We assemble circuit boards under contract and build our own line equipment. Large and odd-shaped parts are still set by hand, so we need an enclosed gantry workstation that stands in the line and sets them.

1. Volume: 40 cells a year, made in our sheet-metal and machine shop. There is no money for moulds, casting patterns or press tools, and two fitters do the assembly.
2. Boards: 50 to 350 mm wide, up to 400 mm long and 2 kg, with 5 mm of bare edge. Parts stand up to 15 mm above and 30 mm below. Boards travel left to right at 900 mm, with the fixed edge at the front.
3. Working volume: 550 x 550 x 150 mm. Speed: 1 m/s across and 0.5 m/s vertically, with half a turn each way.
4. Payload: 3 kg, tool included. The first tool takes parts up to 0.3 kg.
5. Placing accuracy: 0.1 mm.
6. Parts arrive in JEDEC trays, 315 x 136 mm. Trays must be changed with the guard shut.
7. Hands must be kept away from moving axes. Opening the guard stops them, and nothing may drop when power fails. Emergency stops are needed at front and rear.
8. The guard opens with one hand, under 50 N, and stays where it is left.
9. Board width changes a few times a day: no tools, under 5 minutes.
10. Size over everything, guard shut: 1,500 mm deep and 1,350 mm wide. Guard open: 2,300 mm high. Mass: under 700 kg.
11. Neighbouring machines stand 300 mm away, and our link conveyors bridge the gap. The cell is rolled out of the line for electrical work.
12. Supplies: single-phase 230 V, 16 A, and air at 6 bar.
13. Materials and bought parts: under 30,000 euros a cell.

# The design

**What the boards and trays ask of the head**

I put the fixed board edge near the front and the tray behind the conveyor, both at 900 mm. The tool then has to reach from the tray's rear edge to the front of the board, and 550 mm just covers that. It stops 6 mm short of the front guide, next to the 5 mm bare edge. Along the line it reaches 275 mm each side of the middle, and a stopped 400 mm board takes 200. The cup works from 875 to 1,025 mm above the floor.

The moving masses are estimates: 28 kg for the bridge, 11 kg for the carriage, 5 kg for the slider and 3 kg of payload. That makes 47 kg front to back, 19 kg across and 8 kg vertically.

**A bridge over the line**

A fixed bridge with a moving board table would need 350 + 550 = 900 mm of depth for the board alone, and each board would have to leave the belts and dock again. The board therefore stands still and the bridge moves.

An arm held at one end would be cheaper. With the same beam, 186 N at 750 mm droops 186 x 750³ / (3 x 69,000 x 7.73 million) = 0.05 mm, half the placing allowance. Carried at both ends over 900 mm, the beam sags about 0.005 mm. It is a 120 x 100 mm aluminium box with 10 mm walls.

The bridge runs on two steel beams, 60 x 80 x 10 mm. Each stands on two 60 mm square posts. A post further forward would stand in the board lane, so the beams reach 266 mm past the front posts' axes. With 300 N acting 270 mm ahead of the post, the beam gives about 0.015 mm.

**Screws, and only one for the bridge**

A toothed belt would be cheaper, but its stretch changes with position. At 3,000 rpm, a 20 mm lead gives exactly 1 m/s and a 10 mm lead gives 0.5 m/s.

- Front to back: 2π x 2.4 N m x 0.9 / 0.02 m = 680 N, or at most 14 m/s² on 47 kg, as the screw and rotor take a share.
- Across: 1.27 N m gives 360 N, or at most 19 m/s² on 19 kg.
- Vertical: 0.64 N m gives 360 N against 78 N of weight. A power-off brake holds the slider.
- Rotation: a hollow-shaft stepper, rated 0.3 N m, turns the spindle directly and lets vacuum through its middle.

Driving both ends of the bridge would avoid twist, but it costs a second servo, drive and screw. The cost aim decides for one screw, on the right beam. With the head at the far left, the peak force of 2,000 N twists the bridge with about 985 N m. The guide blocks stand 102.5 mm apart on two rails, so each takes about 4.8 kN of its 17.8 kN rating. The two right posts sway at least 0.08 mm at that peak, so the head must settle before it places.

The two horizontal axes share rails, screws, bearings, nut housings and far-end housings. Along each screw, only the drive mounts, motors and coupling bores differ, so fitters learn one build and we stock one set of guides and screws for both.

**A flat base without a casting**

A cast bed needs a pattern. Instead, a 15 mm steel plate is milled on both faces and bolted to twelve pads, which are faced after the frame is welded. A pad lies under each gantry post. The plate weighs about 144 kg. At 25 mm it would add 96 kg and take the cell past 700.

The posts are also faced after welding, all four to one height. Dowels and milled shoulders place the rails and drive mounts, so little is left to measure.

**Holding boards from 50 to 350 mm**

Two 8 mm belts carry the board edges. A motor for the width would add an axis and a drive for a few changes a day, so a handwheel turns two linked 3 mm lead screws. They hold their place unpowered. The full range takes 300 / 3 = 100 turns.

A stop rises, the belts bring the board against it, and a 32 mm air cylinder lifts two strips that press the edges up under fixed lips. At 6 bar it pushes 804 mm² x 0.6 = 480 N. Six loose pins support the middle of the board.

The belt motor gives 0.8 N m / 15 mm = 53 N, far more than a 2 kg board needs: it weighs 20 N, and sliding it takes less.

**Trays in through the back wall**

A front drawer would have to cross the conveyor. The tray therefore lies on a slide that pulls out through a slot 20 mm high in the rear wall, with the hood shut. The tool stays about 450 mm from that slot, where ISO 13857 asks for 120 mm.

**Hood and cabinet**

Gas struts would stand in the opening. Two counterbalanced friction hinges give 52 N m of spring and 20 N m of friction, against the hood's 39 to 58 N m. The hood stays put anywhere, and raising it takes (6 + 20) N m / 0.95 m = 27 N at the handle.

Opened by 71°, its lip would hang at 1.82 m, head height for a tall operator. The hinges' end stops therefore let it rise by 82°, with the lip at 2.00 m. The handle is then at 2.07 m, so a webbing strap hangs from the lip down to 1.70 m for shorter people. Closing the hood with it takes (13 + 20) N m / 0.93 m = 35 N. With the hood shut, the strap hangs in front of the cabinet's centre post and covers no door.

At 40 a year, the frame is sawn tube and the skins are laser-cut, bent and welded steel of 1.5 mm. Most precise pieces are milled or turned from 6061 aluminium; the spindle is 303 stainless steel. Nothing needs its own tool. Motors, guides, screws, cameras and most controls are bought.

**Cables and stopping**

All drives sit on one backplate under the deck. Seven cables and an air hose pass through the bridge's chain, and five of these eight go on through the carriage's. Both chains bend at 70 mm, over eleven times the thickest line.

Opening the hood brakes the drives, closes the vertical brake and then removes torque. The bridge stops from 1 m/s in about 14 mm. A check valve keeps the vacuum, but a 0.3 kg part then pulls sideways with 0.3 x 1² / (2 x 0.014) = 11 N, and slides off an 11 N cup. Braking must be gentler while a part is held, also when power fails: the vertical brake and the loss of torque must wait for its end, and the drives' control supply must last that long. The ramp has to be worked out from the cup's sideways grip, which needs a trial, and from the time a hand takes to reach the head past the opening hood. Past the working range, a limit sensor leaves 10 mm before a urethane buffer on the horizontal axes and 4 mm on the vertical one, so the buffer takes the rest of an overrun.

**Building and servicing it**

Weld and coat the frame, fit the electrics, then bolt down the deck. Set the conveyor on it, then the gantry. Each screw, the spindle and the conveyor's walls are built on the bench and fitted as units. Lay the cables, lower the glazed canopy and connect its controls, then add the hood and the tray slide. The bridge motor comes out through a rear hatch.

**Check against the brief**

- Tooling: met; no piece needs a mould, pattern or press tool.
- Volume: not shown. The hours of the shop and the two fitters have to be worked out for 40 cells a year. To the buyer: can the shop's mill face the welded frame, 1,300 x 1,130 mm?
- Board sizes and line height: met. Above the board, 41 mm is clear at the side openings. Below it, 31 mm is clear, but only 16.7 mm where support pins stand: missed in those lanes. Pins must therefore stay out of every lane with deeper parts. A board with such parts in all lanes goes without pins, and its sag is to be tested.
- Reach, speed and rotation: met, with 550 x 550 x 150 mm of travel, 1 and 0.5 m/s at 3,000 rpm, and 180° each way.
- Payload: met at the flange, as the vertical motor's 360 N lifts 78 N with the 3 kg included. The 11 N cup holds 0.3 kg at 0.8 g upward, and at less sideways, with a factor of two, so the axes must run below their full acceleration with a part on it; heavier parts need another tool.
- Accuracy of 0.1 mm: to be tested. The one-sided drive and post sway are the risks; a head camera and an upward camera correct for board and part position. The errors that screws, guides and cameras leave have to be added up before release.
- Tray change: met while tray and parts together stay under 17 mm high; taller ones don't pass the slot. No sensor reports a missing tray: the slide still needs a switch that keeps the head up while it is out. To the buyer: a 15 mm part leaves 2 mm for the tray's floor; is that enough?
- Guarding: missed at the belt openings. They are 509 mm wide, and the tool flange comes within 256 mm of the side faces. The link conveyors need tunnel covers before the cell runs; their shape has to be worked out from those conveyors' drawings.
- Stopping and two emergency stops: met in layout, to be tested.
- Nothing drops on power failure: the slider's brake, the cup's check valve and the gentler braking are to be tested. Missed at the cup, which loses a 0.3 kg part until the braking is gentler. The board lift sinks up to 20 mm when its air is dumped and sets the board back on the belts. The lips are 3.3 mm above the belts, so a 1.6 mm board settles by only 3.3 - 1.6 = 1.7 mm. That the valve's exhaust throttle lets the lift down gently is to be tested.
- Hood force: met, 27 N to open and 35 N to close, under the 50 N allowed.
- Width change: no tools; the time is to be tested. The pins must be lifted out first.
- Size: met, at 1,357 mm deep (of 1,500), 1,196 mm wide (of 1,350) and 2,079 mm high with the hood open (of 2,300).
- Mass: 630 kg of 700 by estimate, to be weighed.
- Neighbours: met. The air unit stands out 62 mm into the 300 mm gap, and the main switch is reached through the gap from the rear.
- Rolling out: met, at about 158 kg on each caster. On an uneven floor two opposite casters can take 315 kg each, or 700 / 2 = 350 kg at the mass allowed. Casters for 250 kg would fall short, so these are rated at 500 kg. They are 105 mm high, 25 mm more than the smaller ones, and the cabinet's posts are 25 mm shorter to match, so that the belts stay at 900 mm.
- Supplies: met, 2,000 W of 3,680 W, and the air unit is made for 6 bar.
- Cost: not costed; materials and bought parts have to be priced against the 30,000 euros. The single bridge screw, handwheel, plate deck and shared axis parts serve it.

Boards under about 85 mm wide leave the lift cylinder outside the clamp strips, so the table's four guide posts take the tilt. The partition beside the unlocked computer bay ends 77 mm under the deck, so all mains terminals behind it are bought finger-safe or with covers.

**Not yet fit to run**

The gentler braking, the tray slide's switch and the link conveyors' tunnel covers aren't in the model that follows. All three hold up its release.

design.py (build123d, millimetres) builds the pieces and their assembly, and ends with product, the parts list, where each made piece names the folder of its shop programs. Part 1 of 6:

FILE: design.py
"""Enclosed gantry workstation: an inline cell that sets parts on circuit boards.

+x points to the front, +y along the conveyor and z up. The machine's X axis runs along y, its Y axis along x.
"""

import math
from collections import defaultdict
from contextlib import contextmanager

from build123d import *


# ---- Stock and standard sizes
STEEL, SHEET_STEEL, GALVANISED = "mild steel S235", "steel DC01", "galvanised steel DX51D"
ALUMINIUM, STAINLESS, STAINLESS_BAR, SHAFT_STEEL = "aluminium 6061-T6", "stainless steel 304", "stainless steel 303", "steel C45"
PLASTIC, LAMINATE = "PC", "FR4"
WHITE, BLACK, ANODISED, BRIGHT = "#ececec paint", "#1b1b1b paint", "#1b1b1b anodised", "aluminium"
SKIN, STOUT, BRACKET = 1.5, 2, 3  # sheet thicknesses; each is bent at an inside radius of one thickness
SEAT_TIGHT = 0.012  # M7, where a bearing's outer ring is pressed in
LEAD_IN = 0.5  # chamfer at the mouth of a seat
SLIP = 0.02  # play of a slip fit
PITCH = {3: 0.5, 4: 0.7, 5: 0.8, 6: 1, 8: 1.25, 10: 1.5}  # ISO 261 coarse
CLEAR = {3: 3.4, 4: 4.5, 5: 5.5, 6: 6.6, 8: 9, 10: 11}  # ISO 273 medium
COUNTERBORE = {3: 6.5, 4: 8, 5: 10, 6: 11, 8: 15}  # DIN 974
CAP_HEAD = {3: 5.5, 4: 7, 5: 8.5, 6: 10, 8: 13, 10: 16}  # ISO 4762
BUTTON_HEAD = {3: 5.7, 4: 7.6, 5: 9.5, 6: 10.5, 8: 14}  # ISO 7380
SUNK_HEAD = 2.24  # ISO 10642, in diameters
HEX_KEY = {3: 2.5, 4: 3, 5: 4, 6: 5, 8: 6, 10: 8}
BEARINGS = {"686": (6, 13, 5, 8.1), "708": (8, 22, 7, 12.5), "6001": (12, 28, 8, 17.1), "6002": (15, 32, 9, 20.4),
            "6802": (15, 24, 5, 17.9), "6900": (10, 22, 6, 13.6), "7002": (15, 32, 9, 20.4)}  # ISO 15: bore, outside, width, inner ring
CLINCH_HOLE, STANDOFF_HOLE = 5.4, 4.2  # self-clinching M4 nuts and M3 standoffs
STUD_L, STUD_FOOT = 12, 0.8  # weld studs
DOWEL_D, DOWEL_L = 6, 20  # ISO 2338
DIAMOND_LAND, DIAMOND_ANGLE = 1.8, 60  # what is left of a diamond pin's round head, and the angle between its flats
DIAMOND_TIGHT = 0.02  # p6, where its shank is pressed in
WAYS = {"+X": (1, 0, 0), "-X": (-1, 0, 0), "+Y": (0, 1, 0), "-Y": (0, -1, 0), "+Z": (0, 0, 1), "-Z": (0, 0, -1)}
CUT = Mode.SUBTRACT


def both(half, about=0):
    """Two places, one to each side of a middle."""
    return about - half, about + half


def row(count, pitch, about=0):
    """Evenly spaced places about a middle."""
    return [about + (k - (count - 1) / 2) * pitch for k in range(count)]


def grid(xs, ys, zs):
    """Every spot that the given coordinates make."""
    xs, ys, zs = (v if isinstance(v, (list, tuple)) else [v] for v in (xs, ys, zs))
    return [(x, y, z) for x in xs for y in ys for z in zs]


def frame(origin, x, z):
    """A place whose own x and z point the named ways."""
    return Location(Plane(origin, x_dir=WAYS[x], z_dir=WAYS[z]))


def facing(spot, way):
    """A place on a face that looks the named way."""
    return frame(spot, "+Y" if way[1] == "X" else "+X", way)


# ---- Cabinet
HALF_DEPTH, HALF_WIDTH = 650, 565
FRAME_Z, SILL_Z, LINTEL_Z, DECK_Z = 125, 175, 695, 785
TUBE, POST_W, TUBE_R = 50, 40, 5
TUBE_WALL = 5
BAY_H, DOOR_Z = LINTEL_Z - SILL_Z, (SILL_Z + LINTEL_Z) / 2
INNER_X, INNER_Y, POST_Y = HALF_DEPTH - TUBE, HALF_WIDTH - TUBE, HALF_WIDTH - POST_W
BAY_X = 300  # back of the computer bay
SIDES = {"Left": Pos(0, -HALF_WIDTH), "Front": Pos(HALF_DEPTH, 0) * Rot(0, 0, 90),
         "Right": Pos(0, HALF_WIDTH) * Rot(0, 0, 180), "Rear": Pos(-HALF_DEPTH, 0) * Rot(0, 0, 270)}  # x along the face, y into the cabinet
SIDE_HALF = {"Left": HALF_DEPTH, "Front": HALF_WIDTH, "Right": HALF_DEPTH, "Rear": HALF_WIDTH}
PAD_L, PAD_W, PAD_T, SOLE_T, SOLE_PROUD = 145, 110, 16, 4, 4
CASTER_H, CASTER_PLATE, CASTER_WHEEL = FRAME_Z - PAD_T - SOLE_T, 90, 63
CASTER_HOLES = grid(both(35), both(35), 0)
BEARER_W, BEARER_H, BEARER_WALL, BEARER_X = 80, 50, 6, (-460, -10, 480)
Y_RAILS, POST_X = (-480, 420), BEARER_X[:2]
DECK_PAD, DECK_PAD_T = 50, 10  # faced and tapped after welding
DECK_T, DECK_GAP = 15, 3  # milled flat on both sides
DECK_BOLT_Y = row(4, (Y_RAILS[1] - Y_RAILS[0]) / 3, sum(Y_RAILS) / 2)  # a pad lies under each gantry post
DOOR_GAP, DOOR_DEEP = 3, 22
DOOR_W = {"Side door": 595, "End door": 499, "Bay door": 294}
PIVOT_EDGE, PIVOT_DEEP, DOOR_SWING = 20, 11, 133  # hidden pivots
PIVOT_D, PIVOT_SHOULDER, PIVOT_SIZE, PIVOT_THREAD, PIVOT_HOLE = 6, 5, 5, 7, 6.3
PULL_W, PULL_H, PULL_EDGE, PULL_RIM = 30, 96, 36, 3
LOCK_D, LOCK_BOSS, LOCK_SQUARE, LOCK_TURN = 14, 22, 6, 90  # a key lock in the pull of each door to the electrics
KEEPER_DEEP, KEEPER_T, KEEPER_W, KEEPER_H, MULLION_W = 23, 5, 21, 40, 40  # what the cams turn behind
CAM_DEEP, CAM_L, CAM_W, CAM_T = KEEPER_DEEP + KEEPER_T + 0.2, 31, 16, 3
EARTH_EDGE, EARTH_DOWN, MAIN_EARTH = 50, 70, (200, -90, SILL_Z)
EARTH_LOOP = (0, -20, 75)  # from a door's stud: its strap hangs in a loop, which pays out as the door opens
CANOPY_EARTH_Y, INLET_EARTH = -460, (230, 190)
CATCH_EDGE, CATCH_DEEP, CATCH_HOLES = 75, 37, both(15)
DOORS = {"left rear door": ("Side door", "Left", -INNER_X, 1), "left front door": ("Side door", "Left", INNER_X, -1),
         "front door": ("End door", "Front", -POST_Y, 1), "bay door": ("Bay door", "Right", -BAY_X, -1),
         "rear right door": ("End door", "Rear", -POST_Y, 1), "rear left door": ("End door", "Rear", POST_Y, -1)}  # piece, side, hinge edge, hand
CANOPY_FEET = {"Left": (-560, -250, 590), "Front": (-470, 390), "Right": (-590, 250, 560), "Rear": both(220)}
FOOT_HOLE_IN = 27
PANEL_W, PANEL_H = POST_Y - POST_W / 2, 233
FLAP_W, FLAP_H, FLAP_R, FLAP_GAP = 430, 156, 10, 2
FLAP_T = BRACKET  # the open flap bears the hands that lean on it
FLAP_PIVOT_UP, FLAP_PIVOT_IN = 30, 24
FLAP_PIVOT = (0, FLAP_H / 2 - FLAP_PIVOT_UP, FLAP_PIVOT_IN)
FLAP_LUG_X, FLAP_LUG_T, FLAP_LUG_DEEP = FLAP_W / 2 + 2.5, 5, 58
FLAP_CATCH_Y, FLAP_CATCH_DEEP = -12, CATCH_DEEP + FLAP_T - SKIN
FLAP_BUFFER_D, FLAP_BUFFER_L = 14, 10
FLAP_BUFFER = (FLAP_PIVOT[1] + FLAP_PIVOT_IN - FLAP_T - FLAP_BUFFER_D / 2, 46)  # the open flap's tail comes up against it
SERVICE_W = INNER_X + BAY_X - TUBE  # fixed panel on the right
FAN, FAN_T, FAN_HOLES, FAN_SPOTS = 120, 25, both(52.5), ((-250, -150), (-80, -150))
ISOLATOR_SPOT, GLAND_SPOT, AIR_UNIT_SPOT, AIR_HOLE_SPOT = (300, -170), (300, 190), (100, 100), (0, 84)
LINE_SOCKETS, BUTTON_HOLE = ((200, -40), (250, -40)), 22.3  # IEC 60947-5-1
ISOLATOR_HOLES, AIR_UNIT_HOLES = grid(both(18), both(18), 0), grid(both(50), -45, 0)
BACKPLATE_SCREW_X, BACKPLATE_SCREW_Z = INNER_X + 12, row(3, 220)
COMPUTER_SPOT, COMPUTER_HOLES = (430, 85), grid(both(70), both(50), 0)
BAY_CABLE_HOLE = (70, 395)

# ---- What stands on the deck
POST_BOLTS, POST_DOWEL = grid(both(48), both(20), 0), (-48, 0, 0)
BELT_Z, FRONT_WALL_X, WALL_T = 900, 410, 10
FRONT_STAND_Y, FRONT_STAND_BOLTS = (-400, 200), grid((35, 60), 0, 0)
WIDTH_SCREW_Y, REAR_STAND_X, REAR_STAND_BOLTS = (-320, 250), 9, grid(22, both(16), 0)
TENSIONER_SPOT, TENSIONER_BOLTS = (-5.25, WIDTH_SCREW_Y[0] + 48), grid(22, both(9), 0)
WIDTH_RAIL_Y = (-225, 480)
LIFT_X, LIFT_POSTS, LIFT_BOLTS = 220, grid(both(130), both(120), 0), grid(both(16.25), both(16.25), 0)  # ISO 21287 bore 32
LIFT_ROD = (100, 0, 0)  # from the table's middle: between the clamp strips of any board over 85 wide
BUSH_D, BUSH_L, BUSH_FLANGE, BUSH_FLANGE_T = 28, 70, 48, 6  # LMF16L
BUSH_HOLES = grid(both(19), 0, 0) + grid(0, both(19), 0)
STOP_SPOT, STOP_BOLTS = (372, 208), grid(both(11), both(11), 0)  # ISO 21287 bore 20
CAMERA_SPOT, CAMERA_BOLTS = (-110, -200), grid(0, both(44), 0)
TRAY_SPOT, TRAY_BOLTS = (-88, 80), grid((-470, 30), both(208), 0)
DECK_GROMMETS, GROMMET_HOLE = {"chain": (-132, 475), "rear": (-560, 335), "conveyor": (555, -120), "column": (555, 400)}, 50
DUCT_BOLTS = grid(both(40), 0, 0)


# ---- Electrics, on a backplate whose x runs to the front, y up and z toward the left doors
BACKPLATE = frame((0, -POST_W / 2 - STOUT, DOOR_Z), "+X", "-Y")
BACKPLATE_HALF, BACKPLATE_H, BACKPLATE_LIP = BACKPLATE_SCREW_X + 7, BAY_H - 12, 20
UNIT_FOOT, UNIT_EAR = 40, 7  # height at which the upper row's cases start; a screw's distance from its case
UNITS = {"Braking resistor": (-540, 40, 165, 22), "Y drive": (-460, 65, 160, 170), "X drive": (-380, 45, 160, 150), "Z drive": (-320, 45, 160, 150),
         "R drive": (-240, 34, 118, 76), "Belt drive": (-180, 34, 118, 76), "Light controller": (-100, 45, 110, 90),
         "Power supply": (20, 115, 190, 50), "Mains filter": (140, 55, 90, 45)}  # x, width, height, depth
DIN_Y, DIN_L, DIN_SCREWS = -150, 900, row(5, 215)  # IEC 60715 top-hat rail 35 x 7.5
MODULES = {"Contactor": ((-300, -240), 45, 78, 86), "Safety relay": ((-160,), 45, 100, 114), "IO module": ((-20,), 150, 100, 70),
           "Terminal row": ((160,), 124, 56, 47), "Breaker": ((300,), 54, 86, 70)}  # x, width, height, depth
TRUNK_Y, TRUNK_L, TRUNK_SIDE, TRUNK_PITCH, TRUNK_SCREWS = -30, 1100, 70, 20, row(5, 250)
TRUNK_SLOTS = row(55, TRUNK_PITCH)
PASS_SPOT, PASS_HOLE = (-500, -150), 80  # where the cables cross to the far half of the cabinet
PCB_SPOT, PCB_L, PCB_W, PCB_T, PCB_UP = (300, 90), 110, 70, 1.6, 10
PCB_HOLES = grid(both(PCB_L / 2 - 5), both(PCB_W / 2 - 5), 0)
PCB_CHANNELS = dict(zip(("BRAKE", "LIFT", "STOP", "EJECTOR", "DUMP", "BLOW"), row(6, 12, 10)))  # x of each pair of terminals
PCB_INLET_X, PCB_TERMINAL_Y, POLE_PITCH = -39.5, 28, 5.08  # inlet and inputs along the lower edge, outputs along the upper
COMPUTER_SIZE = (116, 120, 210)


# ---- Conveyor. Heights count from the belt's top; "in" counts from a wall's inner face toward the board.
WALL_HALF, WALL_TOP, WALL_H = 550, 0.3, 75
WALL_BOTTOM = WALL_TOP - WALL_H
BOARD_L, BOARD_W, BOARD_T, BOARD_PLAY = 400, 300, 1.6, 0.5
WIDTH_RANGE = (50, 350)
GUIDE_IN, GUIDE_T, LIP_IN, LIP_HALF = 11, 3, 16, 200  # lip and clamp strip take 5 of the board's edge
LIP_RAMP = (5, 15)
REAR_WALL_X = FRONT_WALL_X - 2 * GUIDE_IN - BOARD_W - BOARD_PLAY
GUIDE_SCREW_Y, RAIL_SCREW_Y, RAIL_SCREW_Z = row(7, 170), row(6, 195), -8.5
BELT_IN, BELT_W, BELT_T = 6, 8, 1.5
BELT_RAIL_H = 18  # reaches down past the top of the lowered clamp strip
IDLER_D, IDLER_HUB, END_IDLER_Y, TENSION_TRAVEL = 20, 15.5, 535, 8
PULLEY_D, PULLEY_Z, PULLEY_HUB, HEX_FLATS = 30, -55, 15, 10
PULLEY_SET_IN, HEX_END_D, HEX_REAR_X = 19.5, 8, 26
BELT_MOTOR_Y, BELT_MOTOR_Z, BELT_CENTRES = 235, -32, 99
PULLEY_Y = BELT_MOTOR_Y + math.sqrt(BELT_CENTRES ** 2 - (BELT_MOTOR_Z - PULLEY_Z) ** 2)
KEEPERS = [(y, PULLEY_Z) for y in both(17, PULLEY_Y)]  # washers over the outer ring of a pulley's bearing
END_IDLER_Z, SNUB_Z, SNUB_OFF = -BELT_T - IDLER_D / 2, -2 * BELT_T - 1.5 * IDLER_D, (PULLEY_D + IDLER_D) / 2 + BELT_T
IDLERS = [(y, END_IDLER_Z) for y in both(END_IDLER_Y)] + [(y, SNUB_Z) for y in both(SNUB_OFF, PULLEY_Y)]
TOOTHED_D, TOOTHED_TEETH, TOOTHED_L, TOOTHED_HUB, TOOTHED_BACK = 22.2, 24, 18.5, 18, 1.2  # HTD 3M
TENSIONER_Z, TENSIONER_TRAVEL = PULLEY_Z - (TOOTHED_D + IDLER_D) / 2 - TOOTHED_BACK, (-3, 12)
NEMA23, NEMA23_L, NEMA23_PILOT, NEMA23_HOLES = 56.4, 56, 38.1, both(23.57)
GUARD_Y, GUARD_Z, GUARD_T = (80, WALL_HALF), (-74, -1), 20
GUARD_SCREWS = grid(0, (160, 465), (-22, -62))
GUARD_WINDOW = 31  # a belt passes over a pulley's flange in it
MOTOR_PLATE_Y, MOTOR_PLATE_T, MOTOR_PLATE_SCREWS = (205, 290), 6, grid(0, 280, (-12, -67))
MOTOR_TRAVEL = (-1.5, 4.5)  # the plate slides along y: back to tension the belt, forward to slip it on
COVER_Y, COVER_SCREWS = (296, 358), grid(0, (306, 346), -12)
GUARD_HOLE, GUARD_SLOT = (110, -24), (405, -24)
WIDTH_SCREW_D, WIDTH_LEAD, WIDTH_JOURNAL, WIDTH_NUT_D, WIDTH_NUT_HOLES = 16, 3, 10, 24, both(12)  # Tr16 x 3
WIDTH_THREAD = FRONT_WALL_X - REAR_STAND_X
WIDTH_NUT_TAIL = REAR_WALL_X - WALL_T - REAR_STAND_X - (WIDTH_RANGE[1] - BOARD_W)  # meets the rear stand at the widest
STAND_W, STAND_FOOT, STAND_SCREWS = 40, 12, grid(WALL_T / 2, both(11), 0)
REAR_STAND_T, REAR_STAND_W = 16, 50
WALL_FOOT_L, WALL_FOOT_W, WALL_FOOT_H, WALL_FOOT_GRIP = 42, 64, 36, 29
WALL_FOOT_SCREW_Y, WALL_FOOT_SCREW_Z = both(24), -62
WIDTH_RAIL_X = REAR_WALL_X + WALL_FOOT_L / 2 + BOARD_W - sum(WIDTH_RANGE) / 2
LIFT_STROKE, LIFT_BODY, TABLE_Z, TABLE_T, TABLE_SIZE = 20, 64, 9, 10, (370, 340)
TABLE_GRIP, TABLE_SINK = 5, 16  # under and round the heads of the table's screws
LIFT_POST_D, LIFT_POST_L = 16, 100
STRIP_IN, STRIP_HALF, STRIP_TOP = 14.4, 185, WALL_TOP + GUIDE_T - LIFT_STROKE
STRIP_GUIDES = [(y, -50) for y in both(130)] + [(y, -66) for y in both(22)]  # two rows keep the strip upright
CLAMP_LIFT = -STRIP_TOP  # brings the strips under the board
PIN_GRID_X, PIN_GRID_Y, PIN_SPIGOT, PIN_D = row(6, 50), row(5, 70), 6, 12  # holes in the table for the board's support pins
PIN_TIP_D, PIN_TIP_L = 4, 12
PIN_SPOTS, PIN_H = grid(PIN_GRID_X[2::2], PIN_GRID_Y[::2], 0), BELT_Z + STRIP_TOP - DECK_Z - TABLE_Z - TABLE_T  # level with the strips
PINS_OUT = {f"support pin {k + 1}": PIN_H + 40 for k in range(len(PIN_SPOTS))}  # lifted clear of the walls
STOP_STROKE, STOP_BODY, STOP_TOP = 35, 70, 84
STOP_SIDE, STOP_BORE, STOP_ROD_D, STOP_CAP = 36, 20, 12, (16, 10)
BOARD_SENSOR_Y, BOARD_SENSOR_Z = (-480, 193, 500), (-42, -58)  # at the entry, the stop and the exit
VALVE_Y, VALVE_Z, VALVE_HOLES = (-65, 20), -60, both(20)
TANK_Y, TANK_Z, TANK_D, TANK_L, TANK_HOLES = -40, -24, 38, 170, both(95)
LAMP_Y, LAMP_Z, LAMP_SIDE, LAMP_SCREW_Y = (-140, 215), 42, 28, (172, 192)
LAMP_POST_W, LAMP_POST_T, LAMP_POST_Z = 36, 8, -26
TRAY_L, TRAY_W, TRAY_H, TRAY_KEY, TRAY_TAB = 315, 136, 8, 3, (92, 3.8)  # JEDEC tray with its chamfered corner and end tabs
TRAY_Z, TRAY_PLAY, TRAY_PIN_D, TRAY_PIN_HOLE = 900, 0.3, 6, 6.5
TRAY_STAND_X, TRAY_STAND_HALF, TRAY_STAND_H = (-502, 58), 196, TRAY_Z - STOUT - DECK_Z  # x from the tray's middle
SLIDE_X, SLIDE_HALF, SLIDE_LIP_HALF, SLIDE_PLAY = (-587, 86), 175, 150, 0.5  # the tray comes out through the rear wall on it
SLIDE_OPENING = (2 * SLIDE_HALF + 4, 20)  # ISO 13857 asks 120 behind such a slot, and the head stays 450 away
TRAY_GUIDE_W, TRAY_GUIDE_H, TRAY_GUIDE_LAP, TRAY_GUIDE_SCREWS = 22, 10, 8, row(3, 250)
TRAY_GUIDE_Y = SLIDE_HALF + SLIDE_PLAY + (TRAY_GUIDE_W - TRAY_GUIDE_LAP) / 2  # the line of its screws
MAGNET_D, MAGNET_H, MAGNET_Y, MAGNET_UP = 12, 5, both(110), 10


# ---- Gantry
TRAVEL, Z_TRAVEL = 550, 150
OVERTRAVEL, LIMIT_AT = 15, 5  # past each end of the working range of X and Y: to the bumper, and to the limit sensor
Z_OVERTRAVEL, Z_LIMIT_AT = 5, 1  # the same for Z
STROKE, Z_STROKE = TRAVEL + 2 * OVERTRAVEL, Z_TRAVEL + 2 * Z_OVERTRAVEL
BEAM_X, HEAD_Y, Z_LOW = 40, 240, -48
Y_RANGE, X_RANGE, Z_RANGE = (-335, TRAVEL - 335), (5 - TRAVEL, 5), (Z_LOW, Z_LOW + Z_TRAVEL)
GANTRY_Y = sum(Y_RAILS) / 2
GANTRY_POST, GANTRY_POST_WALL, GANTRY_POST_R, POST_PLATE_T = 60, 6, 8, 12
CAP_BOLTS = grid(both(46), both(15), 0)
BEAM_WALL, RAIL_SEAT, SKIM = 10, 3, 1  # each rail lies in a milled seat, against its shoulder
Y_BEAM_W, Y_BEAM_H, Y_BEAM_TOP, Y_BEAM_ENDS = 60, 80, 1375, (-525, 256)
Y_BEAM_UNDER, Y_BEAM_FACE = Y_BEAM_TOP - Y_BEAM_H + SKIM, SKIM - Y_BEAM_W / 2  # the milled underside, and the right beam's inner face
NOSE_SCREW_X = (171, 198, 244)
RAILS = {20: dict(rail=20, high=17.5, waist=14.6, length=760, holes=13, size=5, head=9.5, grip=9, top=30, gap=4.6, wide=44, long=77.5, steel=50.5, pitch=(36, 32)),
         15: dict(rail=15, high=15, waist=11, length=290, holes=5, size=4, head=7.5, grip=9.7, top=28, gap=4.3, wide=34, long=61.4, steel=39.4, pitch=(26, 26))}
RAILS["width"] = {**RAILS[15], "length": 400, "holes": 7}
RAIL_PITCH, BLOCK_THREAD = 60, 6  # ISO 12090 profile rails
BLOCK_SPAN = {20: RAILS[20]["length"] - STROKE - RAILS[20]["long"], 15: RAILS[15]["length"] - Z_STROKE - RAILS[15]["long"]}
BUMPERS = {20: (22, 40, 22), 15: (CLEAR[4], 14, 16)}  # bore, outside, length: round the X and Y screws, and beside the Z rails' ends
Y_BLOCKS_BACK = 115  # from the X rails' seat to the middle between the Y blocks
Y_RAIL_X = BEAM_X - Y_BLOCKS_BACK + sum(Y_RANGE) / 2
SADDLE_Z, SADDLE_T, SADDLE_L = Y_BEAM_TOP - RAIL_SEAT + RAILS[20]["top"], 16, 205
X_BEAM_W, X_BEAM_H, X_BEAM_L, X_RAIL_OFF = 100, 120, 940, 36
X_BEAM_Z = SADDLE_Z + SADDLE_T + X_BEAM_H / 2
X_BEAM_BOLTS, X_BEAM_DOWEL = grid((-22, -78), (0, 35), 0), (-50, 40, 0)  # from a Y rail, y toward the middle
BALL_SCREWS = {20: dict(lead=20, thread=680, pair="7002", journal=30, end=(12, 18), tail="6002", groove=14.3, body=39, long=47, flange=(62, 46),
                        holes=(21.65, 12.5), size=5, wall=24, past=27, retainer=(44, 5, 17, 4), lock=(21, 11), coupling=(36, 32, 44),
                        clamp=dict(size=4, long=16, off=13, seat=6, at=(40, 69))),
               12: dict(lead=10, thread=225, pair="708", journal=24, end=(6, 12), tail="686", groove=5.7, body=24, long=40, flange=(40, 30),
                        holes=(11.3, 11.3), size=4, wall=18, past=18, retainer=(34, 4, 13, 3), lock=(14, 9), coupling=(30, 25, 34),
                        clamp=dict(size=3, long=14, off=10.5, seat=5, at=(31, 52)))}
NUT_FLANGE, CLAMP_SLIT = 10, 1
NUT_START = BALL_SCREWS[20]["retainer"][1] + BUMPERS[20][2] + OVERTRAVEL
SERVOS = {"Y": dict(side=80, long=105, pilot=70, holes=31.82, size=6, shaft=(19, 35)),
          "X": dict(side=60, long=100, pilot=50, holes=24.75, size=5, shaft=(14, 30)),
          "Z": dict(side=60, long=129, pilot=50, holes=24.75, size=5, shaft=(14, 30))}  # IEC 60072 flanges
SERVO_NAMES = {"Y": "AC servo motor 750 W, 2.4 N m, 3000 rpm, 17-bit absolute encoder",
               "X": "AC servo motor 400 W, 1.27 N m, 3000 rpm, 17-bit absolute encoder",
               "Z": "AC servo motor 200 W, 0.64 N m, 3000 rpm, 17-bit absolute encoder, 24 V power-off brake"}
MOUNTS = {"Y": dict(screw=20, high=40, wide=76, floor=21, face=92, plate=12, bolts=grid(both(25), 0, (-36, -66))),
          "X": dict(screw=20, high=40, wide=68, floor=21, face=92, plate=12, bolts=grid(both(25), 0, (-36, -66))),
          "Z": dict(screw=12, high=33, wide=60, floor=18, face=74, plate=10, bolts=grid(both(23), 0, (-28, -52)))}
FLOATS = {20: dict(high=40, top=23, wide=70, thick=20, start=-4, bolts=25, size=8, grip=55, long=65),
          12: dict(high=18, top=9, wide=40, thick=12, start=0, bolts=14, size=4, grip=16, long=25, lip=(12, 6.5))}  # the lip clears a DIN 471 ring's lugs
NUT_HOUSING_L, NUT_HOUSING_HALF, NUT_REACH = 36, 24, SADDLE_Z - Y_BEAM_TOP + Y_BEAM_H / 2
NUT_HOUSING_SCREWS, CHAIN_ARM_SCREWS = (both(14), both(10)), (32, 44)
Y_SCREW_START, Y_SCREW_Y = -444, Y_RAILS[1] + Y_BEAM_FACE - MOUNTS["Y"]["high"]
X_SCREW_BACK = NUT_REACH - RAILS[20]["top"]
X_NUT_Y = 45  # from the carriage's middle; it leaves room to draw the X motor out beside the left wall
X_SCREW_START = HEAD_Y + X_NUT_Y + X_RANGE[0] - NUT_START - NUT_FLANGE - NUT_HOUSING_L / 2
Y_NUT_MID = Y_SCREW_START + NUT_START - Y_RANGE[0] + NUT_FLANGE + NUT_HOUSING_L / 2 - BEAM_X
RETAINER_GAP = 0.3  # the fixed bearings stand proud of their seat, so that the retainer clamps them
# The absolute encoders keep each axis in its working range; past it a limit sensor brakes the drive, and then the nut, or on Z the guide blocks, meets a bumper.
SENSOR_PLACES = (NUT_START - LIMIT_AT, 130, NUT_START + TRAVEL + NUT_FLANGE + NUT_HOUSING_L + LIMIT_AT)  # limit, home, limit
SENSOR_OFF, SENSOR_L, SENSOR_SIDE, SENSOR_HOLES = 18, 28, 12, both(8)  # the nut's housing passes 4 above them
CHAIN_W, CHAIN_H, CHAIN_R, CHAIN_END, CHAIN_OFF, CHAIN_HOLES = 58, 22, 70, 30, 36, both(20)
CHAIN_STUFF = "TPE"
CHAIN_TRAY_L, CHAIN_TRAY_HOLES, CHAIN_TRAY_UP = 340, row(3, 130), 54
CHAIN_TRAY_MID = CHAIN_END + 6 - CHAIN_TRAY_L / 2
Y_CHAIN_ARM_X, Y_CHAIN_ARM_SCREWS = -166, (-10, 15)
Y_CHAIN = frame((BEAM_X + Y_CHAIN_ARM_X - CHAIN_END / 2 + sum(Y_RANGE) / 2, Y_RAILS[1] + Y_BEAM_W / 2 + CHAIN_OFF,
                 SADDLE_Z + SADDLE_T - 2 * CHAIN_R - CHAIN_H), "+X", "+Z")
X_CHAIN = frame((BEAM_X + RAIL_SEAT - X_BEAM_W - CHAIN_OFF, GANTRY_Y + X_NUT_Y - CHAIN_END / 2,
                 X_BEAM_Z + X_BEAM_H / 2 + MOUNTS["X"]["high"] + NUT_HOUSING_HALF - 2 * CHAIN_R - CHAIN_H), "+Y", "+Z")
DUCT, DUCT_H = 58, 420

Y_ARM_HOLES = [y - Y_BEAM_W / 2 - CHAIN_OFF for y in Y_CHAIN_ARM_SCREWS]
X_ARM_HOLES = [X_CHAIN.position.X - (BEAM_X - X_SCREW_BACK + x) for x in CHAIN_ARM_SCREWS]


# ---- Head. x counts from the carriage's front, y from its middle, z from the X beam's axis.
PLATE_T, CARRIAGE_HALF, HEAD_HALF = 15, 78, 60
CARRIAGE_Z = (-185, X_BEAM_H / 2 + MOUNTS["X"]["high"] + NUT_HOUSING_HALF)
Z_BASE_Z, Z_BASE_SCREWS = (-470, -97), grid(0, both(20), (-170, -115))
Z_BASE_DOWELS, HOUSING_DOWELS = [(0, 0, z) for _, _, z in Z_BASE_SCREWS[:2]], grid(0, both(18), 128)
Z_RAIL_Y, Z_RAIL_MID, Z_SCREW_START = both(42), -310, -89
Z_CHANNEL = both(Z_RAIL_Y[1] + RAILS[15]["rail"] / 2)
Z_BUMPER_Y = both(54)  # on the channel's shoulders, in the way of the guide blocks' outer legs
Z_BUMPER_SPOTS = grid(PLATE_T + RAIL_SEAT, Z_BUMPER_Y, both((RAILS[15]["length"] + BUMPERS[15][1]) / 2, Z_RAIL_MID))
Z_LIMITS = both((Z_TRAVEL + BLOCK_SPAN[15] + RAILS[15]["steel"]) / 2 + Z_LIMIT_AT, Z_RAIL_MID)
Z_SENSOR_Y, Z_SENSOR_Z = -68, (Z_LIMITS[0], -215, Z_LIMITS[1])  # 3 beside the steel of the guide blocks
SLIDER_X, SLIDER_T, SLIDER_Z = PLATE_T + RAILS[15]["top"], 12, (-437, -251)
Z_BLOCKS_MID = Z_RAIL_MID - sum(Z_RANGE) / 2
Z_NUT_T, Z_NUT_SCREWS = 30, both(26)
TOOL_X, TOOL_Y = MOUNTS["Z"]["high"] + 60, 30
HOUSING_BACK, HOUSING_FRONT, HOUSING_HALF, HOUSING_H = SLIDER_X + SLIDER_T - TOOL_X, 20, 27, 110
SPINE_T, SPINE_H, HOUSING_SCREWS, R_PLATE_T = 15, 152, grid(0, both(20), (22, 88)), 10
R_PLATE_SCREWS = grid(HOUSING_BACK + SPINE_T / 2, both(15), 0)
NEMA17, NEMA17_L, NEMA17_PILOT, NEMA17_HOLES = 42, 48, 22, grid(both(15.5), both(15.5), 0)
SPINDLE_D, SPINDLE_NOSE, SPINDLE_BORE, SPINDLE_DOWN, SPINDLE_UP = 12, 16, 4, 70, 136
SPINDLE_RELIEF, SPINDLE_RELIEF_D, SPINDLE_KEEPERS = (10, 100), 11.8, grid(0, both(18.5), 0)
SPACER_D, SPACER_WALL, SPACER_L, RING_FLOAT = 16, 1.5, HOUSING_H - 2 * BEARINGS["6001"][2], 1
FLANGE_D, FLANGE_T, FLANGE_SEAT, FLANGE_H, FLANGE_SCREW_Z = 68, 8, 14, 22, 15
TOOL_HOLES, TOOL_DOWELS = grid(both(20), both(20), 0), grid(both(26), 0, 0)  # M5 on a 40 square and two 4 mm dowels
NOZZLE_T, NOZZLE_L, NOZZLE_BOSS, NOZZLE_THREAD, CUP_H = 6, 22, 16, (10, 1, 12), 12  # thread: size, pitch, depth
PLUNGER_COLLAR, PLUNGER_STROKE, PLUNGER_HEAD = 4, 5, 5
PLUNGER_L = PLUNGER_COLLAR + PLUNGER_STROKE + PLUNGER_HEAD
R_COUPLING_D, R_COUPLING, R_COUPLING_SCREWS = 22, (122.5, 149), (126.5, 144)
R_SHAFT_D, R_NECK_D, R_NECK_TOP, R_SEAL_LEAD = 8, 10, 130, (0.4, 1.1)  # the lead-in's width and length
FLAT_L, SPINDLE_FLATS = 6, ((FLANGE_SCREW_Z - SPINDLE_DOWN, 6), (R_COUPLING_SCREWS[0], 4.5))  # z and radius of each set screw's flat
SPINDLE_GROOVE, SPINDLE_GROOVE_D = (132.6, 134), 6.5  # for an O-ring inside the coupling
R_STUB_D, R_STUB_L, R_BACK_PILOT, R_BACK_HOLES = 6, 7, (20, 2), grid(both(14), 0, 0)  # on the R motor's back
SWIVEL_D, SWIVEL_FLANGE, SWIVEL_H, SWIVEL_BORE, SWIVEL_SOCKET = 18, (36, 3), 19, 7, (8.05, 11)
FEED_D, FEED_WALL, FEED_L = 8, 1.5, 190
SLEEVE_Z, SLEEVE_D, SLEEVE_NECK, SLEEVE_BORE, ARM_Z = (-99, 88), 36, 22, 10.5, (-44, -28)
SEAL_D, SEAL_L, SEAL_BUSH_L, ELBOW_THREAD = 14, 4, 8, (12, 1.5)
ARM_STEM, ARM_FOOT, ARM_SCREWS = (40, 52), 12, grid(0, (61, 71), sum(ARM_Z) / 2)
HEAD_CAMERA_SCREWS, HEAD_CAMERA_OUT = grid(0, both(20), 55), 25  # the lens looks past the tool's flange
JUNCTION_SPOT, EJECTOR_SPOT, HEAD_BOX_HOLES = (-55, 0), (53, 59), both(42)


# ---- Canopy and hood. A depth counts from the outside of the skin.
KNEE_Z, ROOF_Z, LEAN, CORNER_R = 1012, 1654, 6, 60
BOW_D, BOW_WALL, EDGE_R = 20, 2, 10  # a bent tube rounds each wall's edge
BOW_DEEP, BAND_Y = BOW_D / 2 + SKIN, HALF_WIDTH - EDGE_R
OPENING_Y, HOOD_GAP, RIM, RIM_T = (-378, 222), 3, 30, 3
HOOD_Y, HOOD_W, HOOD_LOW = sum(OPENING_Y) / 2, OPENING_Y[1] - OPENING_Y[0] - 2 * HOOD_GAP, DECK_Z + 10
HINGE_X, HINGE_UP, HOOD_OPEN = 165, 16, 82
HINGE_Y, HINGE_W, HINGE_LEAF, HINGE_HOLES = both(238, HOOD_Y), 90, 4, grid(31, both(27.5), 0)
HINGE_BAR_W, HINGE_BAR_H = 50, 20
HINGE_TUBE_D, HINGE_TUBE_L = 30, 185  # holds each hinge's spring, behind the open hood
HINGE_NAME = "counterbalance hinge, spring 26 N m, friction 10 N m, with end stop at 82 degrees"  # the hood's weight asks 39 to 58 N m of the pair
BUFFER_D, BUFFER_SPOTS = 20, grid(HALF_DEPTH - 17, both(HOOD_W / 2 - 20, HOOD_Y), DECK_Z)  # under the shut hood's lip
SLOT_X, SLOT_Z, SLOT_R = (FRONT_WALL_X - GUIDE_IN - WIDTH_RANGE[1] - 5, 553), 943, 15  # 5 clear of the widest board
WINDOWS = {"Left": ((-23.5, 1230.5), 769, 269, 50), "Right": ((-37.5, 1174.5), 717, 159, 50), "Hood": ((HOOD_Y, 346), 460, 400, 8)}  # middle, width, height, radius
PANE_T, PANE_LAP, PANE_HOLE = 5, 24, 6.5
PANE_STUDS = {"Left": (row(4, 240), row(4, 240)), "Right": (row(3, 320), row(3, 370)), "Hood": (row(4, 160), row(4, 160))}  # lower and upper row
RIB_Z, RIB_X, RIB_LEG = 1419, (-620, 560), 15
HEEL_X, REST_X, REST_W, REST_H, REST_HOLES = 214, (229, 277), 26, 24, both(15)
HOOD_PLATE_L, HOOD_PLATE_T = 355, 4
REST_Z = ROOF_Z - SKIN - HOOD_PLATE_T - REST_H / 2
SWITCH_UP, SWITCH_DEEP, MAGNET_DEEP, SWITCH_HOLES = 505, 68, 42, both(11)  # up the slope from the knee
HANDLE_Z, HANDLE_SPAN, HANDLE_D, HANDLE_H = 870, 104, 11, 32
STRAP_W, STRAP_T, STRAP_HANG, STRAP_HOLES = 25, 2, 325, (20, 40)  # brings the open hood within reach; heights count from the hood's lower edge
SCREEN_SPOT, SCREEN_SIZE, SCREEN_STUDS = (344.5, 406), (141, 135), grid(both(83), both(55), 0)
BUTTON_SPOTS = [(y, 258) for y in row(4, 51, SCREEN_SPOT[0])] + [(y, 182) for y in row(4, 51, SCREEN_SPOT[0])[:2]]
SOCKET_SPOT, SOCKET_H = (302, 80), 86
REAR_STOP_SPOT = (480, 1150)  # the other emergency stop is the last of the six buttons
HATCH_Z, HATCH_W, HATCH_H, HATCH_LAP = 1210, 820, 440, 25  # the Y motor comes out through it
HATCH_SCREWS = [(y, HATCH_Z + z) for y in row(4, 260) for z in both(HATCH_H / 2 + HATCH_LAP / 2)]
FOOT_W, FOOT_LEG = 40, 40
SLOPE = Pos(HALF_DEPTH, 0, KNEE_Z) * Rot(0, -LEAN, 0) * frame((0, 0, 0), "+Y", "+X")  # x along the front, y up the slope, z outward


# ---- Cables and hoses
BEND = 3.5  # in diameters
POWER, SIGNAL, NETWORK, AIR, EARTH = "#d9731a rubber", "black rubber", "#70747c rubber", "#2a6fb8 rubber", "#a8b820 rubber"
BUNDLE_PITCH = 8.5
PAYLOAD_KG, CUP_KG, BOARD_KG, BOARD_OUT = 3, 0.3, 2, 350


# ---- Features. A way is the direction in which the face looks that a feature starts from.
def block(xs, ys, zs, mode=Mode.ADD):
    with Locations((sum(xs) / 2, sum(ys) / 2, sum(zs) / 2)):
        Box(*(abs(b - a) for a, b in (xs, ys, zs)), mode=mode)


def boss(way, spots, d, height):
    with Locations(*[facing(spot, way) for spot in spots]):
        Cylinder(d / 2, height, align=(Align.CENTER, Align.CENTER, Align.MIN))


def bore(way, spots, d, depth):
    with Locations(*[facing(spot, way) for spot in spots]):
        Cylinder(d / 2, depth, align=(Align.CENTER, Align.CENTER, Align.MAX), mode=CUT)


def countersink(way, spots, d, mouth):
    with Locations(*[facing(spot, way) for spot in spots]):
        Cone(d / 2, mouth / 2, (mouth - d) / 2, align=(Align.CENTER, Align.CENTER, Align.MAX), mode=CUT)


def seat(way, spots, d, depth):
    """A reamed or bored hole with its lead-in."""
    bore(way, spots, d, depth)
    countersink(way, spots, d, d + 2 * LEAD_IN)


def press_seat(way, spots, number):
    """For the outer ring of a bearing, as deep as it is wide."""
    _, outside, width, _ = BEARINGS[number]
    seat(way, spots, outside - SEAT_TIGHT, width)


def tapped(way, spots, size, depth):
    """A blind thread, drilled three pitches deeper."""
    bore(way, spots, size, depth)
    bore(way, spots, size - PITCH[size], depth + 3 * PITCH[size])


def counterbored(way, spots, size, depth, grip):
    """A cap screw's hole that leaves the length grip under the head."""
    bore(way, spots, CLEAR[size], depth)
    bore(way, spots, COUNTERBORE[size], depth - grip)


def countersunk(way, spots, size, depth):
    bore(way, spots, CLEAR[size], depth)
    countersink(way, spots, CLEAR[size], SUNK_HEAD * size)


def outline(plane, corners):
    """A closed sketch; a corner (u, v, radius) is rounded."""
    with BuildSketch(plane) as sketch:
        with BuildLine():
            Polyline(*[corner[:2] for corner in corners], close=True)
        make_face()
        for u, v, radius in (corner for corner in corners if len(corner) == 3):
            fillet(sketch.vertices().sort_by_distance((u, v, 0))[0], radius)
    return sketch.sketch


def rounded(plane, spots, width, height, radius):
    """Rectangles with round corners, or slots where the radius is half the narrow side."""
    with BuildSketch(plane) as sketch:
        with Locations(*spots):
            if 2 * radius < min(width, height):
                RectangleRounded(width, height, radius)
            else:
                SlotOverall(max(width, height), min(width, height), rotation=90 * (height > width))
    return sketch.sketch


def hexagon(plane, flats):
    with BuildSketch(plane) as sketch:
        RegularPolygon(flats / 2, 6, major_radius=False)
    return sketch.sketch


def tube_section(plane, width, height, wall, radius):
    with BuildSketch(plane) as sketch:
        RectangleRounded(width, height, radius)
        if radius > wall:
            RectangleRounded(width - 2 * wall, height - 2 * wall, radius - wall, mode=CUT)
        else:
            Rectangle(width - 2 * wall, height - 2 * wall, mode=CUT)
    return sketch.sketch


def bent_section(plane, path, t):
    """Sheet that lies to the left of a path. A corner (u, v, radius) has that inside radius, the others one thickness."""
    spots = [Vector(*corner[:2]) for corner in path]
    runs = [(b - a).normalized() for a, b in zip(spots, spots[1:])]
    near, far = [], []
    for k, (spot, corner) in enumerate(zip(spots, path)):
        before, after = runs[max(k - 1, 0)], runs[min(k, len(runs) - 1)]
        across = spot + Vector(0, 0, 1).cross(before + after) * (t / (1 + before.dot(after)))
        r, turn = corner[2] if len(corner) == 3 else t, before.cross(after).Z
        radii = [[], []] if abs(turn) < 1e-9 else [[r + t], [r]] if turn > 0 else [[r], [r + t]]
        near.append((spot.X, spot.Y, *radii[0]))
        far.append((across.X, across.Y, *radii[1]))
    return outline(plane, near + far[::-1])


def lathe(*corners):
    """Turns the half section (radius, z) about z."""
    revolve(outline(Plane.XZ, corners), Axis.Z)


def pan(width, height, depth, t):
    """A panel on z = 0 with four flanges toward +z and open corners."""
    with BuildPart() as panel:
        for plane, span, run in ((Plane.XZ, width, height), (Plane.YZ, height, width)):
            extrude(bent_section(plane, [(-span / 2, depth), (-span / 2, 0), (span / 2, 0), (span / 2, depth)], t), run / 2 - 2 * t, both=True)
    return panel.part


# ---- Standard parts
def make_cap_screw(size, length):
    with BuildPart() as screw:
        r, head, tip = size / 2, CAP_HEAD[size] / 2, min(0.12 * size, 0.6)
        lathe((0, -length), (r - tip, -length), (r, tip - length), (r, 0), (head, 0), (head, 0.9 * size), (0.9 * head, size), (0, size))
        extrude(hexagon(Plane.XY.offset(size), HEX_KEY[size]), -0.55 * size, mode=CUT)
    return screw.part


def make_button_screw(size, length):
    with BuildPart() as screw:
        r, head, high, tip = size / 2, BUTTON_HEAD[size] / 2, 0.55 * size, min(0.12 * size, 0.6)
        lathe((0, -length), (r - tip, -length), (r, tip - length), (r, 0), (head, 0), (head, 0.15 * high), (0.85 * head, 0.5 * high),
              (0.45 * head, high), (0, high))
        extrude(hexagon(Plane.XY.offset(high), 0.6 * size), -0.6 * high, mode=CUT)
    return screw.part


def make_countersunk_screw(size, length):
    with BuildPart() as screw:
        r, head, tip = size / 2, SUNK_HEAD * size / 2, min(0.1 * size, 0.6)
        lathe((0, -length), (r - tip, -length), (r, tip - length), (r, r - head), (head, 0), (0, 0))
        extrude(hexagon(Plane.XY, 0.6 * size), -0.4 * size, mode=CUT)
    return screw.part


def make_set_screw(size, length):
    with BuildPart() as screw:
        r, tip = size / 2, 0.12 * size
        lathe((0, -length), (r - tip, -length), (r, tip - length), (r, 0), (0, 0))
        extrude(hexagon(Plane.XY, 0.5 * size), -0.45 * size, mode=CUT)
    return screw.part


def make_shoulder_screw(d, shoulder, size, thread):
    with BuildPart() as screw:
        lathe((0, -shoulder - thread), (size / 2, -shoulder - thread), (size / 2, -shoulder), (d / 2, -shoulder), (d / 2, 0),
              (d / 2 + 2, 0), (d / 2 + 2, 4), (0, 4))
        extrude(hexagon(Plane.XY.offset(4), 0.5 * d), -2.5, mode=CUT)
    return screw.part


def make_nut(size, flats, height, flange=0):
    with BuildPart() as nut:
        extrude(hexagon(Plane.XY, flats), height)
        if flange:
            boss("+Z", [(0, 0, 0)], flange, 1)
        bore("+Z", [(0, 0, height)], size, height)
    return nut.part


def make_lock_nut(size, flats, steel, height):
    with BuildPart() as nut:
        extrude(hexagon(Plane.XY, flats), steel)
        lathe((0, steel), (0.47 * flats, steel), (0.4 * flats, height), (0, height))
        bore("+Z", [(0, 0, height)], size, height)
    return nut.part


def make_clinch_nut():
    with BuildPart() as nut:
        lathe((2, -0.9), (CLINCH_HOLE / 2, -0.9), (CLINCH_HOLE / 2, 0), (3.95, 0), (3.95, 2), (2, 2))
    return nut.part


def make_weld_stud():
    with BuildPart() as stud:
        lathe((0, 0), (8, 0), (8, STUD_FOOT), (2, STUD_FOOT), (2, STUD_L - 0.4), (1.6, STUD_L), (0, STUD_L))
    return stud.part


def make_ring(inside, outside, height):
    """A spacer, washer, bumper or seal."""
    with BuildPart() as ring:
        boss("+Z", [(0, 0, 0)], outside, height)
        bore("+Z", [(0, 0, height)], inside, height)
    return ring.part


def make_dowel(d, length):
    with BuildPart() as dowel:
        boss("+Z", [(0, 0, 0)], d, length)
        chamfer(dowel.edges().filter_by(GeomType.CIRCLE), 0.1 * d)
    return dowel.part


def make_diamond_pin():
    """Its lower half is pressed in; its head is a slip fit, and bears on two lands, toward +y and -y."""
    r, head, half = (DOWEL_D + DIAMOND_TIGHT) / 2, (DOWEL_D - SLIP) / 2, DOWEL_L / 2
    flat = head * math.sin(math.radians(DIAMOND_ANGLE / 2) + math.asin(DIAMOND_LAND / 2 / head))
    with BuildPart() as pin:
        lathe((0, 0), (r - LEAD_IN, 0), (r, LEAD_IN), (r, half), (head, half), (head, DOWEL_L - LEAD_IN), (head - LEAD_IN, DOWEL_L), (0, DOWEL_L))
        with Locations(*[Rot(0, 0, turn) for side in (0, 180) for turn in both(DIAMOND_ANGLE / 2, side)]):
            block((flat, DOWEL_D), both(DOWEL_D), (half, DOWEL_L), CUT)
    return pin.part


def make_inner_ring(number):
    inside, _, width, ring = BEARINGS[number]
    with BuildPart() as inner:
        a, b = inside / 2, ring / 2
        lathe((a, 0.3), (a + 0.3, 0), (b, 0), (b, width), (a + 0.3, width), (a, width - 0.3))
    return inner.part


def make_outer_ring(number):
    """With the balls, cage and seals."""
    _, outside, width, ring = BEARINGS[number]
    with BuildPart() as outer:
        a, b, c = ring / 2 + 0.05, (ring + 3 * outside) / 8, outside / 2
        lathe((a, 0.3), (b, 0.3), (b, 0), (c - 0.3, 0), (c, 0.3), (c, width - 0.3), (c - 0.3, width), (b, width), (b, width - 0.3), (a, width - 0.3))
    return outer.part


def make_circlip(groove, outside, t, lug=0):
    """A retaining ring; lug is how far the eyes for the pliers stand out from the groove."""
    with BuildPart() as clip:
        add(make_ring(groove, outside, t))
        if lug:
            with PolarLocations((groove + lug) / 2, 2, -35, 140):
                boss("+Z", [(0, 0, 0)], lug - 0.2, t)
                bore("-Z", [(0, 0, 0)], 1.2, t)
        block((0, outside), both(1), (0, t), CUT)
    return clip.part


def make_grommet(hole, inside, wall):
    with BuildPart() as grommet:
        a, b, c = inside / 2, hole / 2, hole / 2 + 3
        lathe((a, 2), (c, 2), (c, 0), (b, 0), (b, -wall), (b + 0.6, -wall), (b - 0.5, -wall - 3), (a, -wall - 3))
    return grommet.part


# ---- Cabinet
def door_spots(side, edge, deep, hinge):
    """Where each door of a side has its pivot (hinge) or its catch, edge from that end of the door."""
    return [(x + hand * (DOOR_GAP + (edge if hinge else DOOR_W[piece] - edge)), deep) for piece, on, x, hand in DOORS.values() if on == side]


def frame_rail(side, height):
    """Mitred tube along x: its outer face on y = 0, its underside on z = 0."""
    half = SIDE_HALF[side]
    with BuildPart() as rail:
        extrude(tube_section(Plane.YZ.shift_origin((0, TUBE / 2, height / 2)), TUBE, height, TUBE_WALL, TUBE_R), half, both=True)
        extrude(outline(Plane.XY, [(-half, 0), (half, 0), (half - TUBE, TUBE), (TUBE - half, TUBE)]), height, dir=(0, 0, 1), mode=Mode.INTERSECT)
    return rail.part


def make_bottom_rail(side):
    with BuildPart() as rail:
        add(frame_rail(side, TUBE))
        bore("+Z", [(x, y, TUBE) for x, y in door_spots(side, PIVOT_EDGE, PIVOT_DEEP, True)], PIVOT_SIZE, TUBE_WALL)
        bore("+Z", [(x + dx, y, TUBE) for x, y in door_spots(side, CATCH_EDGE, CATCH_DEEP, False) for dx in CATCH_HOLES], 4, TUBE_WALL)
    return rail.part


def make_top_rail(side):
    height = DECK_Z - LINTEL_Z
    with BuildPart() as rail:
        add(frame_rail(side, height))
        bore("-Z", [(x, y, 0) for x, y in door_spots(side, PIVOT_EDGE, PIVOT_DEEP, True)], PIVOT_SIZE, TUBE_WALL)
        bore("+Z", grid(CANOPY_FEET[side], FOOT_HOLE_IN, height), 5, TUBE_WALL)
    return rail.part


def make_frame_post():
    with BuildPart() as post:
        extrude(tube_section(Plane.XY, TUBE, POST_W, TUBE_WALL, TUBE_R), BAY_H / 2, both=True)
    return post.part

def make_centre_post():
    with BuildPart() as post:
        add(make_frame_post())
        bore("-Y", grid(BACKPLATE_SCREW_X - INNER_X - TUBE / 2, -POST_W / 2, BACKPLATE_SCREW_Z), 5, TUBE_WALL)
    return post.part


def make_deck_bearer():
    with BuildPart() as bearer:
        extrude(tube_section(Plane.XZ, BEARER_W, BEARER_H, BEARER_WALL, BEARER_WALL + 2), INNER_Y, both=True)
        bore("+Z", grid(0, DECK_BOLT_Y, BEARER_H / 2), CLEAR[10], BEARER_WALL)
    return bearer.part


def make_deck_pad():
    with BuildPart() as pad:
        block(both(DECK_PAD / 2), both(DECK_PAD / 2), (-DECK_PAD_T, 0))
        bore("+Z", [(0, 0, 0)], 10, DECK_PAD_T)
    return pad.part


def make_caster_pad():
    with BuildPart() as pad:
        extrude(rounded(Plane.XY, [(0, 0)], PAD_L, PAD_W, 3), PAD_T)
        bore("-Z", CASTER_HOLES, 8, PAD_T)
    return pad.part


def make_caster_plate():
    with BuildPart() as plate:
        extrude(rounded(Plane.XY, [(0, 0)], PAD_L + 2 * SOLE_PROUD, PAD_W + 2 * SOLE_PROUD, 5), SOLE_T)
        bore("-Z", CASTER_HOLES, CLEAR[8], SOLE_T)
    return plate.part


def make_caster():
    """Levelling caster under z = 0: its wheel toward +y, its foot screwed up."""
    axle = (0, 28, CASTER_WHEEL / 2 - CASTER_H)
    with BuildPart() as caster:
        extrude(rounded(Plane.XY, [(0, 0)], CASTER_PLATE, CASTER_PLATE, 6), -4)
        bore("+Z", CASTER_HOLES, CLEAR[8], 4)
        boss("-Z", [(0, 0, -4)], 78, 8)
        extrude(outline(Plane.YZ, [(-52, -12, 5), (-54, -78, 5), (-5, -78), (10, -88, 8), (45, -88, 10), (50, -58, 12), (35, -12, 5)]), 26, both=True)
        block(both(16.5), (-5, 62), (-92, -40), CUT)
        block(both(27), (-49, -11), (-68, -50), CUT)
        boss("+X", [(-15, *axle[1:])], CASTER_WHEEL, 30)
        boss("+X", [(-27, *axle[1:])], 12, 54)
        boss("-Z", [(0, -30, -42)], 16, 42)
        boss("-Z", [(0, -30, -80)], 50, 13)
    return caster.part


def make_caster_wheel():
    """The star wheel that screws the foot down."""
    with BuildPart() as wheel:
        boss("-Z", [(0, -30, -51)], 37, 16)
        bore("+Z", [(0, -30, -51)], 16, 16)
    return wheel.part


def make_floor():
    with BuildPart() as floor:
        with Locations(Rot(180, 0, 0)):
            add(pan(2 * INNER_X, 2 * INNER_Y, TUBE, STOUT))
        extrude(rounded(Plane.XY, [(x, -130) for x in row(16, 24, -380)], 8, 110, 4), -STOUT, mode=CUT)  # air inlet under the drives
        with Locations(COMPUTER_SPOT):
            bore("+Z", COMPUTER_HOLES, CLINCH_HOLE, STOUT)
    return floor.part


def make_bay_wall():
    with BuildPart() as wall:
        block((-SKIN, 0), (2 - POST_W / 2, POST_Y), (0, BAY_H - 2))
        bore("+X", [(0, *BAY_CABLE_HOLE)], 40, SKIN)
    return wall.part


def make_service_panel():
    with BuildPart() as panel:
        add(pan(SERVICE_W, BAY_H, DOOR_DEEP, SKIN))
        with Locations(*FAN_SPOTS):
            bore("-Z", [(0, 0, 0)], FAN - 6, SKIN)
            bore("-Z", grid(FAN_HOLES, FAN_HOLES, 0), CLEAR[4], SKIN)
        with Locations(ISOLATOR_SPOT):
            bore("-Z", [(0, 0, 0)], 12, SKIN)
            bore("-Z", ISOLATOR_HOLES, CLEAR[4], SKIN)
        with Locations(AIR_UNIT_SPOT):
            bore("-Z", AIR_UNIT_HOLES, CLEAR[5], SKIN)
        bore("-Z", [(*GLAND_SPOT, 0), (*AIR_HOLE_SPOT, 0)], 20.5, SKIN)
        bore("-Z", LINE_SOCKETS, BUTTON_HOLE, SKIN)
    return panel.part


def make_keyboard_panel():
    with BuildPart() as panel:
        add(pan(PANEL_W, PANEL_H, DOOR_DEEP, SKIN))
        extrude(rounded(Plane.XY, [(0, 0)], FLAP_W + 2 * FLAP_GAP, FLAP_H + 2 * FLAP_GAP, FLAP_R + FLAP_GAP), SKIN, mode=CUT)
    return panel.part


def make_flap_lug():
    """Stands behind the keyboard panel, beside the flap; y points down."""
    with BuildPart() as lug:
        corners = [(-FLAP_H / 2, SKIN), (FLAP_H / 2, SKIN), (FLAP_H / 2, FLAP_LUG_DEEP, 5), (-FLAP_H / 2, FLAP_LUG_DEEP, 5)]
        extrude(outline(Plane.YZ, corners), FLAP_LUG_T / 2, both=True)
        bore("+X", [(FLAP_LUG_T / 2, *FLAP_PIVOT[1:])], PIVOT_SIZE, FLAP_LUG_T)
        bore("+X", [(FLAP_LUG_T / 2, *FLAP_BUFFER)], 6, FLAP_LUG_T)
        bore("+X", grid(FLAP_LUG_T / 2, [FLAP_CATCH_Y + y for y in CATCH_HOLES], FLAP_CATCH_DEEP), 4, FLAP_LUG_T)
    return lug.part


def make_keyboard_flap():
    with BuildPart() as flap:
        extrude(rounded(Plane.XY, [(0, 0)], FLAP_W, FLAP_H, FLAP_R), FLAP_T)
    return flap.part


def make_flap_ear():
    """An angle on the flap's back; its upright leg has its outside on x = 0."""
    with BuildPart() as ear:
        extrude(bent_section(Plane.XZ, [(-20, FLAP_T), (0, FLAP_T), (0, FLAP_PIVOT_IN + 10)], SKIN), 12, both=True)
        bore("+X", [(0, 0, FLAP_PIVOT_IN)], PIVOT_HOLE, SKIN)
    return ear.part


def make_keyboard():
    with BuildPart() as keyboard:
        extrude(rounded(Plane.XY, [(0, 0)], 350, 120, 6), 12)
        with Locations((-25, 0, 13)):
            with GridLocations(19, 19, 14, 5):
                Box(16, 16, 2)
        block((120, 165), both(30), (11, 12), CUT)
    return keyboard.part


def make_door(width):
    """A pan about its pivot, the z axis; it reaches along +x, and its face looks to -y."""
    height, pull_x = BAY_H - 2 * DOOR_GAP, width - PIVOT_EDGE - PULL_EDGE
    with BuildPart() as door:
        with Locations(frame((width / 2 - PIVOT_EDGE, -PIVOT_DEEP, 0), "+X", "+Y")):
            add(pan(width, height, DOOR_DEEP, SKIN))
        bore("+Z", [(0, 0, height / 2)], PIVOT_HOLE, height)
        opening = PULL_W - 2 * PULL_RIM
        extrude(rounded(Plane.XZ.offset(PIVOT_DEEP), [(pull_x, 0)], opening, PULL_H - 2 * PULL_RIM, opening / 2), -SKIN, mode=CUT)
    return door.part


def make_pull(height=PULL_H):
    """Flush pull, snapped into the sheet under z = 0."""
    w, h = PULL_W - 2 * PULL_RIM - 0.4, height - 2 * PULL_RIM - 0.4
    with BuildPart() as pull:
        extrude(rounded(Plane.XY, [(0, 0)], PULL_W, height, PULL_W / 2), 2)
        extrude(rounded(Plane.XY, [(0, 0)], w, h, w / 2), -16)
        barb = [(w / 2 + 0.7, -SKIN), (-w / 2 - 0.7, -SKIN), (-w / 2, -6), (w / 2, -6)]
        extrude(outline(Plane.XZ, barb), 15, both=True)
        extrude(rounded(Plane.XY.offset(2), [(0, 0)], w - 3, h - 3, w / 2 - 1.5), -16.5, mode=CUT)
    return pull.part


def make_lock_pull():
    """The pull with a boss for the lock's barrel, whose lug turns in half a ring."""
    with BuildPart() as pull:
        add(make_pull())
        boss("-Z", [(0, 0, 0)], LOCK_BOSS, CAM_DEEP - 0.2)
        bore("+Z", [(0, 0, 0)], LOCK_D + 0.1, CAM_DEEP)
        revolve(outline(Plane.XZ, [(0, -24.1), (9.5, -24.1), (9.5, -19.9), (0, -19.9)]), Axis.Z, 2 * LOCK_TURN, mode=CUT)
    return pull.part


def make_lock_barrel():
    """Its square takes the cam, and its stud the nut."""
    with BuildPart() as barrel:
        boss("-Z", [(0, 0, 1)], LOCK_D, CAM_DEEP + 1)
        revolve(outline(Plane.XZ, [(0, -24), (9.4, -24), (9.4, -20), (0, -20)]), Axis.Z, LOCK_TURN)
        block(both(LOCK_SQUARE / 2), both(LOCK_SQUARE / 2), (-CAM_DEEP, 0.3 - CAM_DEEP - CAM_T))
        boss("-Z", [(0, 0, -CAM_DEEP)], 5, CAM_T + 8)
        block(both(1), both(4), (-8, 1), CUT)
    return barrel.part


def make_lock_cam():
    with BuildPart() as cam:
        extrude(rounded(Plane.XY.offset(-CAM_DEEP), [((CAM_L - CAM_W / 2) / 2, 0)], CAM_L + CAM_W / 2, CAM_W, 5), -CAM_T)
        block(both(LOCK_SQUARE / 2 + 0.05), both(LOCK_SQUARE / 2 + 0.05), (-CAM_DEEP, -CAM_DEEP - CAM_T), CUT)
    return cam.part


def make_keeper_bar(width, height):
    """Flat bar behind the doors' edges; y counts from the cabinet's face."""
    with BuildPart() as bar:
        block(both(width / 2), (KEEPER_DEEP, KEEPER_DEEP + KEEPER_T), both(height / 2))
    return bar.part
